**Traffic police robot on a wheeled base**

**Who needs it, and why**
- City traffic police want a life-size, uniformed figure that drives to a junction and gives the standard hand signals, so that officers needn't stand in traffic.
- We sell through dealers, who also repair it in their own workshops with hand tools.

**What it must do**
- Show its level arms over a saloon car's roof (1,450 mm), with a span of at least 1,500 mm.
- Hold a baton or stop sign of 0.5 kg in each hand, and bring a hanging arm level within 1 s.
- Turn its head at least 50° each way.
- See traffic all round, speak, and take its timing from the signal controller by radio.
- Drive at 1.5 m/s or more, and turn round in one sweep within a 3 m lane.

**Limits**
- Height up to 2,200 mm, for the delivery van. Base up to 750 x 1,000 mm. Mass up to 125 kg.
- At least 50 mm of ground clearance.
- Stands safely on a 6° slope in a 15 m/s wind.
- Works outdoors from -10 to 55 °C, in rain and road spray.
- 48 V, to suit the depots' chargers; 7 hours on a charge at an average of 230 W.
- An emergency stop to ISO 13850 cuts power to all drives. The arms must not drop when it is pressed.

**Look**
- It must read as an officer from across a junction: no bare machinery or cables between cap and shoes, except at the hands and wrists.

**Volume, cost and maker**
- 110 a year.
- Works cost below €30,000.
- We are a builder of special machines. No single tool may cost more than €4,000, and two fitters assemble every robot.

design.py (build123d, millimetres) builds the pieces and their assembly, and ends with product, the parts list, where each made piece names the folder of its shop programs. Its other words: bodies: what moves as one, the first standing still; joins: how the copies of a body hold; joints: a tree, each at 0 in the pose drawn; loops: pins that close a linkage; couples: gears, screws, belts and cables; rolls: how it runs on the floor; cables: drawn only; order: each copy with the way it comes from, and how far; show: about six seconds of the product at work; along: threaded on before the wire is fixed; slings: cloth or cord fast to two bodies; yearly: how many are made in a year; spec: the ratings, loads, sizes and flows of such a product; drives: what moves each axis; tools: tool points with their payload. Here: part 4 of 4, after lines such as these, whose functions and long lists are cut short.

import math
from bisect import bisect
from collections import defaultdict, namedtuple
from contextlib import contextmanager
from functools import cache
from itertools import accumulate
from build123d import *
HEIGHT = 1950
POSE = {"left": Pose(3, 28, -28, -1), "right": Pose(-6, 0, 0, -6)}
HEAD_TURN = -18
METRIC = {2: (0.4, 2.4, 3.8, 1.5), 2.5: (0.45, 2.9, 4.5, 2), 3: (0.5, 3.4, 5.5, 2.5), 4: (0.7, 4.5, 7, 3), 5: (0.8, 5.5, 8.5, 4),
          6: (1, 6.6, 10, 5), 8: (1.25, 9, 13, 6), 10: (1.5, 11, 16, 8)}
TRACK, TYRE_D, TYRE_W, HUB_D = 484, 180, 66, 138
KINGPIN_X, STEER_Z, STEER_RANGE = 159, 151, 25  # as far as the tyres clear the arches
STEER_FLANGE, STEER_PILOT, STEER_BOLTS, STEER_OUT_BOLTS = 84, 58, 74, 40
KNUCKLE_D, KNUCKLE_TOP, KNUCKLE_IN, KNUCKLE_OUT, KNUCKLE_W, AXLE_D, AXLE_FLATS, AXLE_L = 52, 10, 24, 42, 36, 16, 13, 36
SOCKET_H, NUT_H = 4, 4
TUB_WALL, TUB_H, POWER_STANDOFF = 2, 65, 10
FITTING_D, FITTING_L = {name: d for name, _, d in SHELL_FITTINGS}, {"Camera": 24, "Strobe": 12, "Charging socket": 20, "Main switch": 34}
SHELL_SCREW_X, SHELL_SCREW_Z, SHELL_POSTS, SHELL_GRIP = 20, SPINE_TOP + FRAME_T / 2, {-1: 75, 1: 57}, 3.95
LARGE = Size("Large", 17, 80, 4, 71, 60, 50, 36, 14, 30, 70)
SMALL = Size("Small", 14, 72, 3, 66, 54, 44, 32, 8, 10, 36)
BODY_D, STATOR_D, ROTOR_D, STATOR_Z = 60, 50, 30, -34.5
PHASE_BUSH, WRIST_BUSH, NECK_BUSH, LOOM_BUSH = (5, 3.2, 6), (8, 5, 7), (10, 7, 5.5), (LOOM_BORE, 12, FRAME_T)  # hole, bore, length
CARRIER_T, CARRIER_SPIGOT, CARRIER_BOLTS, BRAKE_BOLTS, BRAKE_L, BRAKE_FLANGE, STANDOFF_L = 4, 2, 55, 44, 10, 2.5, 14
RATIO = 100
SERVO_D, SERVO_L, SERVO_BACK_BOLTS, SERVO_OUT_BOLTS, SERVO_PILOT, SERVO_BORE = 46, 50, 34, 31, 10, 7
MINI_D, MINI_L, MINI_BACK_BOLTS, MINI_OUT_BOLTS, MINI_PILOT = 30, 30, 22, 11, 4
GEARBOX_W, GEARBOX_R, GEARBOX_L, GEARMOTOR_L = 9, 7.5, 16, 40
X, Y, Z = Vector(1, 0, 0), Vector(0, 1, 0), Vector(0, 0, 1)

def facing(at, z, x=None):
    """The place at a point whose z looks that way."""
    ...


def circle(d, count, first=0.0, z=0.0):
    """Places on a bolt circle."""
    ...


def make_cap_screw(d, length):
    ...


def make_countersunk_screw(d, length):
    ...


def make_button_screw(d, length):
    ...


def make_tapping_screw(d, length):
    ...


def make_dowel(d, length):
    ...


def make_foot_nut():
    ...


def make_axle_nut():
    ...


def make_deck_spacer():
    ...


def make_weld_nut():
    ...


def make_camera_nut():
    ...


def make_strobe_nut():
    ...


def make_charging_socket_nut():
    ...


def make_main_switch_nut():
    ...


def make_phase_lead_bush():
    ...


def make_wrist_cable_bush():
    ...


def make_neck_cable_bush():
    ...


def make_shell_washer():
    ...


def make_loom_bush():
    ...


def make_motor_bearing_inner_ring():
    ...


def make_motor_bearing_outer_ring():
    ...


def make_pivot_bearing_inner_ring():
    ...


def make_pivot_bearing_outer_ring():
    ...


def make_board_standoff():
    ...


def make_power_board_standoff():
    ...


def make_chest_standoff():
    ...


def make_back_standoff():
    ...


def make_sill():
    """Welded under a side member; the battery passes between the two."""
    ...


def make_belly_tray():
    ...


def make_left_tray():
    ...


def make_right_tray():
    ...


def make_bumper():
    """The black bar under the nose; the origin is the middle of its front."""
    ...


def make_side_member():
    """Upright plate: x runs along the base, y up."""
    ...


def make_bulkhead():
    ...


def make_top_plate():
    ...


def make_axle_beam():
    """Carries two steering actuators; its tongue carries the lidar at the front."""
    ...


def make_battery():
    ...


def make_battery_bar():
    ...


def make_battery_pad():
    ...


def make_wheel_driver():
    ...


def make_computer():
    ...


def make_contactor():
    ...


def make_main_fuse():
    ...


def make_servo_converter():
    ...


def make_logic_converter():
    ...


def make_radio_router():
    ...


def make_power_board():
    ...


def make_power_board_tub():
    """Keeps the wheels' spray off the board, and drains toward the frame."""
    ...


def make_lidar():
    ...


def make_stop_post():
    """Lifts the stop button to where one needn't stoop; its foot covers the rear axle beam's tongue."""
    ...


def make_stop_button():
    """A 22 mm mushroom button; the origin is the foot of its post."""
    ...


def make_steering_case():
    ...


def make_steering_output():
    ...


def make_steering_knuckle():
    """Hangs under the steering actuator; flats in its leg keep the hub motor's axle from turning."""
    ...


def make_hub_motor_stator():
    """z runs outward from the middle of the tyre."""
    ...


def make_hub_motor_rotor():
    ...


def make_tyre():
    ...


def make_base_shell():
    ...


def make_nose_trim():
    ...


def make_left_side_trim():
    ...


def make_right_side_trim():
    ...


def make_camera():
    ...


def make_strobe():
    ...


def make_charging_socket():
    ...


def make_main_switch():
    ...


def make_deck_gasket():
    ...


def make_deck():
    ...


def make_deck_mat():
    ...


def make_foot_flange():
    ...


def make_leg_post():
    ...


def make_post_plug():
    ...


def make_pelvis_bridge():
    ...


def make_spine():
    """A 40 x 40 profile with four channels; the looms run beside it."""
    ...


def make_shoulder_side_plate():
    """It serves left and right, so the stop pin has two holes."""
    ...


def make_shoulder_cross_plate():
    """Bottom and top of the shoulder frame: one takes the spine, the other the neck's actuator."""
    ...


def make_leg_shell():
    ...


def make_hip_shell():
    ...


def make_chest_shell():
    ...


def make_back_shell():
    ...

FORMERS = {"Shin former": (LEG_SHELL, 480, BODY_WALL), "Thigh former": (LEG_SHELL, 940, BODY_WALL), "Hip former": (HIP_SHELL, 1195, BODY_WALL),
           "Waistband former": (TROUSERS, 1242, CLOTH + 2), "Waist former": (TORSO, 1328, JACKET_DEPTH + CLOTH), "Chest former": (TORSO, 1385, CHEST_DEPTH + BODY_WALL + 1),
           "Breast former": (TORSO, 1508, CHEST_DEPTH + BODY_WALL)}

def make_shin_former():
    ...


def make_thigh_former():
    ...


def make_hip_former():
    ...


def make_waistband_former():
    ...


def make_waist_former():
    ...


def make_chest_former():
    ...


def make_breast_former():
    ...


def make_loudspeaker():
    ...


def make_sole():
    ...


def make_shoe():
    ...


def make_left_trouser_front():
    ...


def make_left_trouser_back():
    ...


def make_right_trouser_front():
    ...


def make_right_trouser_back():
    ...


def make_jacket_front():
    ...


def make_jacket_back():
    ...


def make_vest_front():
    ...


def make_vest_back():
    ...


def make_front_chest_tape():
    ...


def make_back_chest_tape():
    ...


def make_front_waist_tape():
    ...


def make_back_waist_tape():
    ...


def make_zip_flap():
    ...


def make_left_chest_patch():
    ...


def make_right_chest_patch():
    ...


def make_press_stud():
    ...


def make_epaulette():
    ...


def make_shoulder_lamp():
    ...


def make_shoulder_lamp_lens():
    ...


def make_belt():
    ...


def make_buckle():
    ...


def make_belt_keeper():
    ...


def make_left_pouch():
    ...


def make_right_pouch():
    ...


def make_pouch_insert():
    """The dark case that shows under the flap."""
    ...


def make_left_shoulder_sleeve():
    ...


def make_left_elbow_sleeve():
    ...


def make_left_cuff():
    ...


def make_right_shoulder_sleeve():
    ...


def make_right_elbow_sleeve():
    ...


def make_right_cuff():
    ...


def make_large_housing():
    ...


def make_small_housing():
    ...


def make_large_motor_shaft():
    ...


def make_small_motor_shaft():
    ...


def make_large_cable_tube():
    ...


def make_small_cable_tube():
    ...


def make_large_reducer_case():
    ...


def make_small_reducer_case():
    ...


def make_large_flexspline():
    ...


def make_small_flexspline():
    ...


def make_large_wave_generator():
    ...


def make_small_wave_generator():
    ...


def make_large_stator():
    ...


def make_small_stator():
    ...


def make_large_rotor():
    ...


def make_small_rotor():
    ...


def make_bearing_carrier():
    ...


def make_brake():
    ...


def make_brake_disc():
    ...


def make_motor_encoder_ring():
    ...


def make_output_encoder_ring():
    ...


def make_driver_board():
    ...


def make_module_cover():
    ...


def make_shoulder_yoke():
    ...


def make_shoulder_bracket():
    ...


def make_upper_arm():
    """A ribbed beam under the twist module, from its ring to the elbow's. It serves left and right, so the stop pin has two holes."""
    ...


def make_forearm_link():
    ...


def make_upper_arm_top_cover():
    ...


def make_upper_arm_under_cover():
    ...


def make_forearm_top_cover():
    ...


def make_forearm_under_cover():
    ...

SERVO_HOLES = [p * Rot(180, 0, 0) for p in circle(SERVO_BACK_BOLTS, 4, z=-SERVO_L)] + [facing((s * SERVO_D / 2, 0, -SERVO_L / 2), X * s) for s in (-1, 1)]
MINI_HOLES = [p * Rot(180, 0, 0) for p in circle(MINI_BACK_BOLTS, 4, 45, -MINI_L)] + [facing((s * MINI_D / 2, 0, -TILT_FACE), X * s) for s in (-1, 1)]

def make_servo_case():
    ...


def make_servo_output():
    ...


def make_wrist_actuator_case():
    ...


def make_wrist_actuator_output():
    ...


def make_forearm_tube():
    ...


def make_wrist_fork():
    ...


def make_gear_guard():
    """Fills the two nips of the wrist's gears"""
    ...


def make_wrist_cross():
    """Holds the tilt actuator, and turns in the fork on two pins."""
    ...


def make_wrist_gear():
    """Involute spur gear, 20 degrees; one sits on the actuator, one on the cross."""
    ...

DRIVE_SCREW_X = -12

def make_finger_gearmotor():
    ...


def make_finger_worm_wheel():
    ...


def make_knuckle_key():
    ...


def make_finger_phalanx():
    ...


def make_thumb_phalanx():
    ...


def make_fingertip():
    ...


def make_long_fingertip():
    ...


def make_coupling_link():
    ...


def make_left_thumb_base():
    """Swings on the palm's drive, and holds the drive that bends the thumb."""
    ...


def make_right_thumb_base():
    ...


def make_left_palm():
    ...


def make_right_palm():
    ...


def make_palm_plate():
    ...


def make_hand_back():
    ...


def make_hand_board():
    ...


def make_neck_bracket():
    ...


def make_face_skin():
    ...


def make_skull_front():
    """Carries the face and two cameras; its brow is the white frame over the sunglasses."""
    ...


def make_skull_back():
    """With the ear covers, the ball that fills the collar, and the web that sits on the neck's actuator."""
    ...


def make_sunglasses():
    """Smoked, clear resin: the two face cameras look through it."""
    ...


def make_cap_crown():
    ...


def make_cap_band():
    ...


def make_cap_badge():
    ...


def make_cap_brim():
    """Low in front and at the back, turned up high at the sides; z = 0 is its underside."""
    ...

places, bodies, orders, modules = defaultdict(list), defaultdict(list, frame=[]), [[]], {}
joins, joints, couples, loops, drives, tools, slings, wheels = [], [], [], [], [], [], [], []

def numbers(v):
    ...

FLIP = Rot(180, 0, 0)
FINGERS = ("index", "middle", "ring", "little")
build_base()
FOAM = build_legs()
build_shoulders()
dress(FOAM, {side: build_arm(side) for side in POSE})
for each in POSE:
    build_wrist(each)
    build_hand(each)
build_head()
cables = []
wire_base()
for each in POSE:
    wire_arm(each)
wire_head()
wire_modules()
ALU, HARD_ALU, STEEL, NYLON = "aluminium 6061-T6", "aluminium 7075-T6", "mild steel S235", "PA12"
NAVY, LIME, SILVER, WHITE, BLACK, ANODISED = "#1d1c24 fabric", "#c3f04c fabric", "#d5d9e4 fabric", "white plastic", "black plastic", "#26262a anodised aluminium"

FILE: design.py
MADE = [
    (STEEL, "black paint", "Sill, Side member, Bulkhead, Top plate, Axle beam, Battery bar, Belly tray, Left tray, Right tray, Bumper, Foot flange, Leg post, Post plug"),
    (ALU, ANODISED, "Deck, Steering knuckle, Forearm tube, Wrist cross, Neck bracket"),
    (HARD_ALU, ANODISED, "Shoulder yoke, Shoulder bracket, Upper arm, Forearm link, Wrist fork, Palm plate"),  # they bear a pull on the hand until the brakes slip
    (ALU, "aluminium", "Pelvis bridge, Shoulder side plate, Shoulder cross plate, Large housing, Small housing, Bearing carrier, Large cable tube, Small cable tube"),
    (ALU, "#8d8b88 paint", "Buckle"), ("aluminium 6063-T6", "aluminium", "Spine"),
    ("alloy steel 42CrMo4", "steel", "Large motor shaft, Small motor shaft"), ("alloy steel 42CrMo4", "blackened steel", "Wrist gear"),
    ("stainless steel 304", "stainless steel", "Coupling link, Knuckle key"),
    ("ABS", "white paint", "Base shell"), ("ASA", BLACK, "Nose trim, Left side trim, Right side trim"), ("ABS", BLACK, "Leg shell, Hip shell, Chest shell, Back shell"),
    (NYLON, BLACK, "Power board tub, Module cover, Upper arm top cover, Upper arm under cover, Forearm top cover, Forearm under cover, Gear guard, Left palm, Right palm, "
                   "Fingertip, Long fingertip, Skull back, Pouch insert"),
    (NYLON, "black paint", "Shoe"), ("resin", BLACK, "Sunglasses"),
    (NYLON, WHITE, "Finger phalanx, Thumb phalanx, Left thumb base, Right thumb base, Hand back, Skull front, Left pouch, Right pouch, Belt keeper"),
    (NYLON, "#dcdcdc paint", "Cap badge"), ("ASA", WHITE, "Cap brim"), ("felt", "white", "Cap crown"), ("felt", "#16161a fabric", "Cap band, Epaulette, Left chest patch, Right chest patch"),
    ("silicone", "#ecd3c4 plastic", "Face skin"), ("rubber EPDM", "black rubber", "Deck mat, Sole"), ("leather", "white", "Belt"),
    ("foam", "dark grey foam", "Deck gasket, Battery pad, " + ", ".join(FORMERS)),
    ("fabric", NAVY, "Left trouser front, Left trouser back, Right trouser front, Right trouser back, Jacket front, Jacket back, Zip flap, Left shoulder sleeve, Left elbow sleeve, "
                     "Left cuff, Right shoulder sleeve, Right elbow sleeve, Right cuff"),
    ("fabric", SILVER, "Front chest tape, Back chest tape, Front waist tape, Back waist tape"), ("fabric", LIME, "Vest front, Vest back"),
    ("FR4", "green", "Driver board, Hand board, Power board"),  # varnished, but for their sockets
]


def thread(d, at, depth, male=False, pitch=None):
    return {"male": male, "d": d, "pitch": pitch or METRIC[d][0], "from": numbers(at.position), "to": numbers((at * Pos(0, 0, -depth)).position)}


def bought(name, grams, finish, material="steel", threads=()):
    return {"bought": name, "grams": grams, "finish": finish, "material": material, **({"threads": list(threads)} if threads else {})}

def fitted(kind, name, grams, finish):
    """A unit that goes through a wall, with its nut."""
    d = FITTING_D[kind]
    return {kind: bought(name, grams, finish, "plastic", [thread(d, Pos(0, 0, -2), FITTING_L[kind] - 2, True, 1)]),
            f"{kind} nut": bought(f"panel nut M{d} x 1", 2, BLACK, "plastic", [thread(d, Pos(0, 0, NUT_H), NUT_H, pitch=1)])}


def spacer(d, length, stud, grams):
    return bought(f"hexagon standoff M{d} x {length}, male and female", grams, "brass", "brass", [thread(d, Pos(), stud, True), thread(d, Pos(0, 0, length), 7)])


def module_parts(size, grams):
    gear = f"strain wave reducer size {size.gear}, ratio {RATIO}, with crossed-roller output bearing and lip seal"
    motor = f"frameless brushless motor {STATOR_D} x {size.stack}, 48 V, {0.5 if size is LARGE else 0.28} N m"
    flange = [thread(size.bolt, p, 10.5) for p in circle(size.output_bolts, 6, 30)]
    return {f"{size.name} reducer case": bought(gear, grams[0], "steel"), f"{size.name} flexspline": bought(gear, grams[1], "steel", threads=flange),
            f"{size.name} wave generator": bought(gear, grams[2], "steel"), f"{size.name} stator": bought(motor, grams[3], "copper"), f"{size.name} rotor": bought(motor, grams[4], "steel")}


HUB_MOTOR = "hub servo motor 48 V 250 W, 10 N m, with encoder and parking brake of 8 N m"
STEERING = "steering servo actuator 24 V 14 N m with gearbox, crossed-roller bearing, end stops, absolute encoder and driver"
SERVO = "brushless servo actuator 24 V 4 N m with gearbox, hollow shaft, end stops, absolute encoder and driver"
MINI = "brushless servo actuator 24 V 2 N m with gearbox, absolute encoder and driver"
GEARMOTOR = "micro worm gear motor 6 V 0.3 N m with potentiometer and suppression capacitor"
LAMP = "police shoulder lamp, red and blue, with its own cell"
STOP = "emergency stop button, two channels, on a steel post"
BRAKE = "spring-applied brake 48 V 0.4 N m"
AXLE_END = Pos(0, 0, KINGPIN_X + KNUCKLE_IN - TRACK / 2 + 2)
BOUGHT = {
    **module_parts(LARGE, (300, 150, 45, 110, 40)), **module_parts(SMALL, (230, 115, 35, 70, 23)),
    "Motor bearing outer ring": {"bought": "BEARING 6803"}, "Motor bearing inner ring": {"bought": "BEARING 6803"},
    "Pivot bearing outer ring": {"bought": "BEARING 684"}, "Pivot bearing inner ring": {"bought": "BEARING 684"},  # ordered as 2RS, with seals
    "Brake": bought(BRAKE, 55, "steel"), "Brake disc": bought(BRAKE, 12, "steel"),
    "Motor encoder ring": bought("magnetic encoder ring 35 on its hub", 10, BLACK), "Output encoder ring": bought("magnetic encoder ring 21", 3, BLACK),
    "Board standoff": spacer(2.5, STANDOFF_L, 6, 1.3), "Power board standoff": spacer(3, POWER_STANDOFF, 6, 2),
    "Chest standoff": spacer(4, SHELL_POSTS[-1], 8, 27), "Back standoff": spacer(4, SHELL_POSTS[1], 8, 20),
    "Deck spacer": bought("spacer sleeve 18 x 8.4 x 7", 11, "zinc steel"), "Foot nut": {"bought": "ISO4032 M10"}, "Axle nut": {"bought": "ISO4032 M16x1.5"},
    "Weld nut": bought("hexagon weld nut DIN 929 M8", 5, "black paint", threads=[thread(8, Pos(0, 0, 6.5), 6.5)]),
    "Hub motor stator": bought(HUB_MOTOR, 1700, "steel", threads=[thread(AXLE_D, AXLE_END, 20, True, 1.5)]), "Hub motor rotor": bought(HUB_MOTOR, 1500, "#8b929e paint", "aluminium"),
    "Tyre": bought("solid rubber tyre 180 x 66", 750, "#2e2e30 rubber", "rubber"),
    "Steering case": bought(STEERING, 620, ANODISED, "aluminium"),
    "Steering output": bought(STEERING, 200, "steel", threads=[thread(5, p * FLIP, 12) for p in circle(STEER_OUT_BOLTS, 4, 45)]),
    "Servo case": bought(SERVO, 190, ANODISED, "aluminium", [thread(3, p, 7) for p in SERVO_HOLES]),
    "Servo output": bought(SERVO, 45, "steel", threads=[thread(3, p, 8) for p in circle(SERVO_OUT_BOLTS, 4, 45)]),
    "Wrist actuator case": bought(MINI, 68, ANODISED, "aluminium", [thread(2, p, 5) for p in MINI_HOLES]),
    "Wrist actuator output": bought(MINI, 16, "steel", threads=[thread(2, p, 6) for p in circle(MINI_OUT_BOLTS, 4, 45)]),
    "Finger gearmotor": bought(GEARMOTOR, 15, ANODISED, threads=[thread(2, facing((DRIVE_SCREW_X, GEARBOX_R, 0), Y), 4.5)]), "Finger worm wheel": bought(GEARMOTOR, 2, "brass", "brass"),
    "Battery": bought("LiFePO4 battery 48 V 40 Ah with protection board and thermistor", 17500, "#24508c plastic", "plastic"),
    "Wheel driver": bought("dual hub motor driver 48 V 2 x 15 A, CAN", 430, "aluminium", "aluminium"),
    "Computer": bought("vision computer 12 V 60 W with fan, inertial unit and audio amplifier", 1100, ANODISED, "aluminium"),
    "Contactor": bought("DC contactor 80 V 100 A, coil 48 V", 260, BLACK, "plastic"), "Main fuse": bought("fuse holder with fuse 58 V 60 A", 60, BLACK, "plastic"),
    "Servo converter": bought("DC converter 48 V to 24 V 15 A", 480, "aluminium", "aluminium"), "Logic converter": bought("DC converter 48 V to 12 V 10 A", 420, "aluminium", "aluminium"),
    "Radio router": bought("5G router 12 V with satellite receiver and signal controller link", 240, BLACK, "plastic"),
    "Lidar": bought("dome lidar 360 degrees 12 V 7 W", 265, "#23464e plastic", "plastic"), **fitted("Camera", "sealed camera 12 V 1.5 W, 16 mm barrel", 18, BLACK),
    "Stop post": bought(STOP, 1200, "black paint"), "Stop button": bought(STOP, 50, "#c8202a plastic", "plastic"),
    **fitted("Main switch", "sealed rotary switch 58 V 2 A", 50, BLACK), **fitted("Charging socket", "charging socket 58 V 15 A with cap and fused lead", 60, BLACK),
    **fitted("Strobe", "red and blue LED strobe 12 V 3 W", 25, "#c8283c plastic"),
    "Shoulder lamp": bought(LAMP, 50, BLACK, "plastic"), "Shoulder lamp lens": bought(LAMP, 10, "#c8283c plastic", "plastic"),
    **{name: bought("rubber cable bush for a hole of {}, bore {}, length {}".format(*size), 0.3, "black rubber", "rubber")
       for name, size in (("Phase lead bush", PHASE_BUSH), ("Wrist cable bush", WRIST_BUSH), ("Neck cable bush", NECK_BUSH), ("Loom bush", LOOM_BUSH))},
    "Shell washer": bought("self-adhesive rubber washer 10 x 4.2 x 1.8", 0.2, "black rubber", "rubber"),
    "Loudspeaker": bought("loudspeaker 66 mm, 8 ohm 10 W", 160, BLACK), "Press stud": bought("press stud 13", 1.5, "chrome", "brass"),
}
NORMS = {"Screw": "ISO4762", "Thread lock screw": "ISO4762", "Countersunk screw": "ISO10642", "Countersunk thread lock screw": "ISO10642", "Button screw": "ISO7380",
         "Tapping screw": "TAPPING", "Dowel": "ISO2338"}
FASTENERS = {name: {"bought": f"{NORMS[kind]} {size}"} for name in places for kind, _, size in [name.rpartition(" ")] if kind in NORMS}


def gesture(side, pitch, roll, twist, elbow, forearm, bend=0, tilt=0, grip=0):
    angles = zip(("shoulder pitch", "shoulder roll", "arm twist", "elbow", "forearm twist", "wrist bend", "wrist tilt"), (pitch, roll, twist, elbow, forearm, bend, tilt))
    return {**{f"{side} {name}": a for name, a in angles}, **{f"{side} {finger} finger": grip for finger in FINGERS}, f"{side} thumb swing": grip / 3, f"{side} thumb bend": -grip / 3}


def steer(angle):
    return {f"{end} {side} steering": s * angle for end, s in (("front", 1), ("rear", -1)) for side in POSE}


SHOW = [{"move": {"roll": 300, **gesture("left", 0, -55, 0, -10, 0, 15, 0, 50), **gesture("right", 0, -48, 0, 15, 0, 0, 0, 50), "neck yaw": -HEAD_TURN}, "seconds": 1.3},
        {"move": {**steer(20), **gesture("left", 0, 0, 0, -28, 0, 28), **gesture("right", 0, 6, 0, 0, -30), "neck yaw": -25}, "seconds": 1},
        {"move": {**gesture("right", -15, 0, 15, 90, 0, 15, 10), "neck yaw": 60}, "seconds": 1},
        {"move": {**steer(0), **gesture("left", -125, -52, 30, -10, 70, -5, 5), **gesture("right", 0, -48, 0, 15, 0), "neck yaw": -HEAD_TURN, "neck pitch": -5}, "seconds": 1.5},
        {"move": {**gesture("left", 0, 0, 0, 0, 0), **gesture("right", 0, 0, 0, 0, 0), "neck yaw": 0, "neck pitch": 0}, "seconds": 1.3}]


def copies(name, piece):
    return [at * piece for at in places[name]]


if __name__ == "__main__":
    assembly = Compound(children=[
        places["Top plate"][0] * make_top_plate(),  # Top plate-1
        *copies("Weld nut", make_weld_nut()),  # Weld nut
        *copies("Side member", make_side_member()),  # Side member
        *copies("Bulkhead", make_bulkhead()),  # Bulkhead
        *copies("Axle beam", make_axle_beam()),  # Axle beam
        *copies("Battery bar", make_battery_bar()),  # Battery bar
        *copies("Sill", make_sill()),  # Sill
        *copies("Battery pad", make_battery_pad()),  # Battery pad
        places["Belly tray"][0] * make_belly_tray(),  # Belly tray-1
        places["Bumper"][0] * make_bumper(),  # Bumper-1
        places["Battery"][0] * make_battery(),  # Battery-1
        places["Servo converter"][0] * make_servo_converter(),  # Servo converter-1
        places["Logic converter"][0] * make_logic_converter(),  # Logic converter-1
        places["Radio router"][0] * make_radio_router(),  # Radio router-1
        places["Left tray"][0] * make_left_tray(),  # Left tray-1
        *copies("Wheel driver", make_wheel_driver()),  # Wheel driver
        places["Main fuse"][0] * make_main_fuse(),  # Main fuse-1
        places["Contactor"][0] * make_contactor(),  # Contactor-1
        places["Power board tub"][0] * make_power_board_tub(),  # Power board tub-1
        *copies("Power board standoff", make_power_board_standoff()),  # Power board standoff
        places["Power board"][0] * make_power_board(),  # Power board-1
        places["Right tray"][0] * make_right_tray(),  # Right tray-1
        places["Computer"][0] * make_computer(),  # Computer-1
        *copies("Steering case", make_steering_case()),  # Steering case
        *copies("Steering output", make_steering_output()),  # Steering output
        *copies("Steering knuckle", make_steering_knuckle()),  # Steering knuckle
        *copies("Hub motor stator", make_hub_motor_stator()),  # Hub motor stator
        *copies("Hub motor rotor", make_hub_motor_rotor()),  # Hub motor rotor
        *copies("Tyre", make_tyre()),  # Tyre
        *copies("Axle nut", make_axle_nut()),  # Axle nut
        places["Lidar"][0] * make_lidar(),  # Lidar-1
        places["Stop post"][0] * make_stop_post(),  # Stop post-1
        places["Stop button"][0] * make_stop_button(),  # Stop button-1
        *copies("Deck gasket", make_deck_gasket()),  # Deck gasket
        places["Base shell"][0] * make_base_shell(),  # Base shell-1
        places["Nose trim"][0] * make_nose_trim(),  # Nose trim-1
        places["Left side trim"][0] * make_left_side_trim(),  # Left side trim-1
        places["Right side trim"][0] * make_right_side_trim(),  # Right side trim-1
        *copies("Camera", make_camera()),  # Camera
        *copies("Camera nut", make_camera_nut()),  # Camera nut
        *copies("Strobe", make_strobe()),  # Strobe
        *copies("Strobe nut", make_strobe_nut()),  # Strobe nut
        places["Charging socket"][0] * make_charging_socket(),  # Charging socket-1
        places["Charging socket nut"][0] * make_charging_socket_nut(),  # Charging socket nut-1
        places["Main switch"][0] * make_main_switch(),  # Main switch-1
        places["Main switch nut"][0] * make_main_switch_nut(),  # Main switch nut-1
        *copies("Deck spacer", make_deck_spacer()),  # Deck spacer
        places["Deck"][0] * make_deck(),  # Deck-1
        *copies("Foot flange", make_foot_flange()),  # Foot flange
        *copies("Leg post", make_leg_post()),  # Leg post
        *copies("Post plug", make_post_plug()),  # Post plug
        *copies("Foot nut", make_foot_nut()),  # Foot nut
        places["Deck mat"][0] * make_deck_mat(),  # Deck mat-1
        *copies("Sole", make_sole()),  # Sole
        *copies("Shoe", make_shoe()),  # Shoe
        *copies("Shin former", make_shin_former()),  # Shin former
        *copies("Thigh former", make_thigh_former()),  # Thigh former
        places["Spine"][0] * make_spine(),  # Spine-1
        places["Pelvis bridge"][0] * make_pelvis_bridge(),  # Pelvis bridge-1
        *copies("Loom bush", make_loom_bush()),  # Loom bush
        places["Hip former"][0] * make_hip_former(),  # Hip former-1
        places["Waistband former"][0] * make_waistband_former(),  # Waistband former-1
        places["Waist former"][0] * make_waist_former(),  # Waist former-1
        places["Chest former"][0] * make_chest_former(),  # Chest former-1
        places["Loudspeaker"][0] * make_loudspeaker(),  # Loudspeaker-1
        places["Breast former"][0] * make_breast_former(),  # Breast former-1
        *copies("Shoulder cross plate", make_shoulder_cross_plate()),  # Shoulder cross plate
        *copies("Shoulder side plate", make_shoulder_side_plate()),  # Shoulder side plate
        *copies("Large housing", make_large_housing()),  # Large housing
        *copies("Motor bearing outer ring", make_motor_bearing_outer_ring()),  # Motor bearing outer ring
        *copies("Motor bearing inner ring", make_motor_bearing_inner_ring()),  # Motor bearing inner ring
        *copies("Large stator", make_large_stator()),  # Large stator
        *copies("Large motor shaft", make_large_motor_shaft()),  # Large motor shaft
        *copies("Large rotor", make_large_rotor()),  # Large rotor
        *copies("Bearing carrier", make_bearing_carrier()),  # Bearing carrier
        *copies("Phase lead bush", make_phase_lead_bush()),  # Phase lead bush
        *copies("Brake", make_brake()),  # Brake
        *copies("Brake disc", make_brake_disc()),  # Brake disc
        *copies("Board standoff", make_board_standoff()),  # Board standoff
        *copies("Motor encoder ring", make_motor_encoder_ring()),  # Motor encoder ring
        *copies("Large reducer case", make_large_reducer_case()),  # Large reducer case
        *copies("Large flexspline", make_large_flexspline()),  # Large flexspline
        *copies("Large wave generator", make_large_wave_generator()),  # Large wave generator
        *copies("Large cable tube", make_large_cable_tube()),  # Large cable tube
        *copies("Output encoder ring", make_output_encoder_ring()),  # Output encoder ring
        *copies("Driver board", make_driver_board()),  # Driver board
        *copies("Module cover", make_module_cover()),  # Module cover
        *copies("Servo case", make_servo_case()),  # Servo case
        *copies("Servo output", make_servo_output()),  # Servo output
        *copies("Shoulder yoke", make_shoulder_yoke()),  # Shoulder yoke
        *copies("Upper arm", make_upper_arm()),  # Upper arm
        *copies("Small housing", make_small_housing()),  # Small housing
        *copies("Small stator", make_small_stator()),  # Small stator
        *copies("Small motor shaft", make_small_motor_shaft()),  # Small motor shaft
        *copies("Small rotor", make_small_rotor()),  # Small rotor
        *copies("Small reducer case", make_small_reducer_case()),  # Small reducer case
        *copies("Small flexspline", make_small_flexspline()),  # Small flexspline
        *copies("Small wave generator", make_small_wave_generator()),  # Small wave generator
        *copies("Small cable tube", make_small_cable_tube()),  # Small cable tube
        *copies("Shoulder bracket", make_shoulder_bracket()),  # Shoulder bracket
        *copies("Forearm link", make_forearm_link()),  # Forearm link
        *copies("Forearm tube", make_forearm_tube()),  # Forearm tube
        *copies("Upper arm under cover", make_upper_arm_under_cover()),  # Upper arm under cover
        *copies("Upper arm top cover", make_upper_arm_top_cover()),  # Upper arm top cover
        *copies("Forearm under cover", make_forearm_under_cover()),  # Forearm under cover
        *copies("Forearm top cover", make_forearm_top_cover()),  # Forearm top cover
        *copies("Leg shell", make_leg_shell()),  # Leg shell
        *copies("Hip shell", make_hip_shell()),  # Hip shell
        *copies("Chest standoff", make_chest_standoff()),  # Chest standoff
        *copies("Shell washer", make_shell_washer()),  # Shell washer
        places["Chest shell"][0] * make_chest_shell(),  # Chest shell-1
        *copies("Back standoff", make_back_standoff()),  # Back standoff
        places["Back shell"][0] * make_back_shell(),  # Back shell-1
        places["Left trouser front"][0] * make_left_trouser_front(),  # Left trouser front-1
        places["Left trouser back"][0] * make_left_trouser_back(),  # Left trouser back-1
        places["Right trouser front"][0] * make_right_trouser_front(),  # Right trouser front-1
        places["Right trouser back"][0] * make_right_trouser_back(),  # Right trouser back-1
        places["Jacket front"][0] * make_jacket_front(),  # Jacket front-1
        places["Jacket back"][0] * make_jacket_back(),  # Jacket back-1
        places["Vest front"][0] * make_vest_front(),  # Vest front-1
        places["Vest back"][0] * make_vest_back(),  # Vest back-1
        places["Front chest tape"][0] * make_front_chest_tape(),  # Front chest tape-1
        places["Back chest tape"][0] * make_back_chest_tape(),  # Back chest tape-1
        places["Front waist tape"][0] * make_front_waist_tape(),  # Front waist tape-1
        places["Back waist tape"][0] * make_back_waist_tape(),  # Back waist tape-1
        places["Zip flap"][0] * make_zip_flap(),  # Zip flap-1
        places["Left chest patch"][0] * make_left_chest_patch(),  # Left chest patch-1
        places["Right chest patch"][0] * make_right_chest_patch(),  # Right chest patch-1
        *copies("Press stud", make_press_stud()),  # Press stud
        places["Belt"][0] * make_belt(),  # Belt-1
        places["Buckle"][0] * make_buckle(),  # Buckle-1
        *copies("Belt keeper", make_belt_keeper()),  # Belt keeper
        places["Left pouch"][0] * make_left_pouch(),  # Left pouch-1
        *copies("Pouch insert", make_pouch_insert()),  # Pouch insert
        *copies("Epaulette", make_epaulette()),  # Epaulette
        places["Shoulder lamp"][0] * make_shoulder_lamp(),  # Shoulder lamp-1
        places["Shoulder lamp lens"][0] * make_shoulder_lamp_lens(),  # Shoulder lamp lens-1
        places["Left shoulder sleeve"][0] * make_left_shoulder_sleeve(),  # Left shoulder sleeve-1
        places["Left elbow sleeve"][0] * make_left_elbow_sleeve(),  # Left elbow sleeve-1
        places["Left cuff"][0] * make_left_cuff(),  # Left cuff-1
        places["Right pouch"][0] * make_right_pouch(),  # Right pouch-1
        places["Right shoulder sleeve"][0] * make_right_shoulder_sleeve(),  # Right shoulder sleeve-1
        places["Right elbow sleeve"][0] * make_right_elbow_sleeve(),  # Right elbow sleeve-1
        places["Right cuff"][0] * make_right_cuff(),  # Right cuff-1
        *copies("Wrist fork", make_wrist_fork()),  # Wrist fork
        *copies("Wrist cable bush", make_wrist_cable_bush()),  # Wrist cable bush
        *copies("Wrist actuator case", make_wrist_actuator_case()),  # Wrist actuator case
        *copies("Wrist actuator output", make_wrist_actuator_output()),  # Wrist actuator output
        *copies("Wrist gear", make_wrist_gear()),  # Wrist gear
        *copies("Wrist cross", make_wrist_cross()),  # Wrist cross
        *copies("Pivot bearing outer ring", make_pivot_bearing_outer_ring()),  # Pivot bearing outer ring
        *copies("Pivot bearing inner ring", make_pivot_bearing_inner_ring()),  # Pivot bearing inner ring
        *copies("Gear guard", make_gear_guard()),  # Gear guard
        places["Left palm"][0] * make_left_palm(),  # Left palm-1
        *copies("Finger phalanx", make_finger_phalanx()),  # Finger phalanx
        *copies("Coupling link", make_coupling_link()),  # Coupling link
        *copies("Finger gearmotor", make_finger_gearmotor()),  # Finger gearmotor
        *copies("Finger worm wheel", make_finger_worm_wheel()),  # Finger worm wheel
        *copies("Knuckle key", make_knuckle_key()),  # Knuckle key
        *copies("Fingertip", make_fingertip()),  # Fingertip
        *copies("Long fingertip", make_long_fingertip()),  # Long fingertip
        places["Left thumb base"][0] * make_left_thumb_base(),  # Left thumb base-1
        *copies("Thumb phalanx", make_thumb_phalanx()),  # Thumb phalanx
        *copies("Hand board", make_hand_board()),  # Hand board
        *copies("Palm plate", make_palm_plate()),  # Palm plate
        *copies("Hand back", make_hand_back()),  # Hand back
        places["Right palm"][0] * make_right_palm(),  # Right palm-1
        places["Right thumb base"][0] * make_right_thumb_base(),  # Right thumb base-1
        places["Neck bracket"][0] * make_neck_bracket(),  # Neck bracket-1
        places["Neck cable bush"][0] * make_neck_cable_bush(),  # Neck cable bush-1
        places["Skull back"][0] * make_skull_back(),  # Skull back-1
        places["Skull front"][0] * make_skull_front(),  # Skull front-1
        places["Face skin"][0] * make_face_skin(),  # Face skin-1
        places["Sunglasses"][0] * make_sunglasses(),  # Sunglasses-1
        places["Cap brim"][0] * make_cap_brim(),  # Cap brim-1
        places["Cap crown"][0] * make_cap_crown(),  # Cap crown-1
        places["Cap band"][0] * make_cap_band(),  # Cap band-1
        places["Cap badge"][0] * make_cap_badge(),  # Cap badge-1
        *copies("Thread lock screw M4x8", make_cap_screw(4, 8)),  # Thread lock screw M4x8
        *copies("Countersunk thread lock screw M5x10", make_countersunk_screw(5, 10)),  # Countersunk thread lock screw M5x10
        *copies("Screw M3x8", make_cap_screw(3, 8)),  # Screw M3x8
        *copies("Screw M5x14", make_cap_screw(5, 14)),  # Screw M5x14
        *copies("Screw M5x20", make_cap_screw(5, 20)),  # Screw M5x20
        *copies("Screw M4x12", make_cap_screw(4, 12)),  # Screw M4x12
        *copies("Screw M10x30", make_cap_screw(10, 30)),  # Screw M10x30
        *copies("Countersunk screw M8x30", make_countersunk_screw(8, 30)),  # Countersunk screw M8x30
        *copies("Screw M6x30", make_cap_screw(6, 30)),  # Screw M6x30
        *copies("Screw M6x25", make_cap_screw(6, 25)),  # Screw M6x25
        *copies("Screw M6x20", make_cap_screw(6, 20)),  # Screw M6x20
        *copies("Screw M2.5x10", make_cap_screw(2.5, 10)),  # Screw M2.5x10
        *copies("Screw M2.5x16", make_cap_screw(2.5, 16)),  # Screw M2.5x16
        *copies("Dowel 3x8", make_dowel(3, 8)),  # Dowel 3x8
        *copies("Screw M2.5x12", make_cap_screw(2.5, 12)),  # Screw M2.5x12
        *copies("Screw M4x25", make_cap_screw(4, 25)),  # Screw M4x25
        *copies("Dowel 6x12", make_dowel(6, 12)),  # Dowel 6x12
        *copies("Screw M4x16", make_cap_screw(4, 16)),  # Screw M4x16
        *copies("Screw M3x14", make_cap_screw(3, 14)),  # Screw M3x14
        *copies("Screw M3x25", make_cap_screw(3, 25)),  # Screw M3x25
        *copies("Dowel 5x12", make_dowel(5, 12)),  # Dowel 5x12
        *copies("Screw M3x16", make_cap_screw(3, 16)),  # Screw M3x16
        *copies("Screw M3x12", make_cap_screw(3, 12)),  # Screw M3x12
        *copies("Screw M3x10", make_cap_screw(3, 10)),  # Screw M3x10
        *copies("Tapping screw 2.9x9.5", make_tapping_screw(2.9, 9.5)),  # Tapping screw 2.9x9.5
        *copies("Button screw M4x10", make_button_screw(4, 10)),  # Button screw M4x10
        *copies("Screw M2x8", make_cap_screw(2, 8)),  # Screw M2x8
        *copies("Screw M2x10", make_cap_screw(2, 10)),  # Screw M2x10
        *copies("Screw M2x6", make_cap_screw(2, 6)),  # Screw M2x6
        *copies("Dowel 4x8", make_dowel(4, 8)),  # Dowel 4x8
        *copies("Dowel 4x14", make_dowel(4, 14)),  # Dowel 4x14
        *copies("Dowel 2x4", make_dowel(2, 4)),  # Dowel 2x4
        *copies("Dowel 2x14", make_dowel(2, 14)),  # Dowel 2x14
        *copies("Tapping screw 2.2x6.5", make_tapping_screw(2.2, 6.5)),  # Tapping screw 2.2x6.5
        *copies("Tapping screw 2.9x13", make_tapping_screw(2.9, 13)),  # Tapping screw 2.9x13
    ])

product = {
    "name": "Traffic police humanoid robot on a wheeled base",
    "yearly": 110,
    "pieces": {**{name: {"folder": name.lower().replace(" ", "_"), "material": material, "finish": finish} for material, finish, names in MADE for name in names.split(", ")},
               **BOUGHT, **FASTENERS},
    "bodies": dict(bodies), "joins": joins, "joints": joints, "couples": couples, "loops": loops, "drives": drives, "tools": tools, "slings": slings,
    "rolls": {"along": [0, -1, 0], "wheels": wheels},
    # Rails. Standby, 48 V 60 A: battery (switched by the main switch, charged from the socket), main fuse, power board, logic converter.
    # Drive, 48 V 48 A peak: main fuse, contactor, power board. The stop button's two contacts lie in series with the contactor's coil.
    #   Fused outputs: each wheel driver 15 A (two hub motors with encoders and brakes), each arm 5 A (it passes the 8 A of a start), servo converter 10 A.
    #   An arm's loom runs from driver board to driver board; each board feeds its motor's phases and its brake, and reads its two encoder rings.
    #   A large module's phases carry 2.5 A rms at rated torque and 5.9 A at peak; its shunts read to 16 A.
    # Servo, 24 V 15 A, from the drive rail: steering, neck, forearm and wrist actuators, and the hand boards, which make 6 V for the finger motors.
    #   Fused outputs: each axle's steering 5 A, each arm 3 A, neck 3 A.
    # Logic, 12 V 10 A: strobes (fused 1 A) and computer, which feeds the router, the lidar, six cameras and the loudspeaker. CAN runs in every drive's cable.
    # The shoulder lamp runs on its own cell.
    "cables": cables, "order": orders[0], "show": SHOW,
    "spec": {"size": [None, None, HEIGHT], "grams": 112000, "volts": 48, "watts": 230, "run_hours": 7, "use": "outdoor", "celsius": [-10, 55]},
}
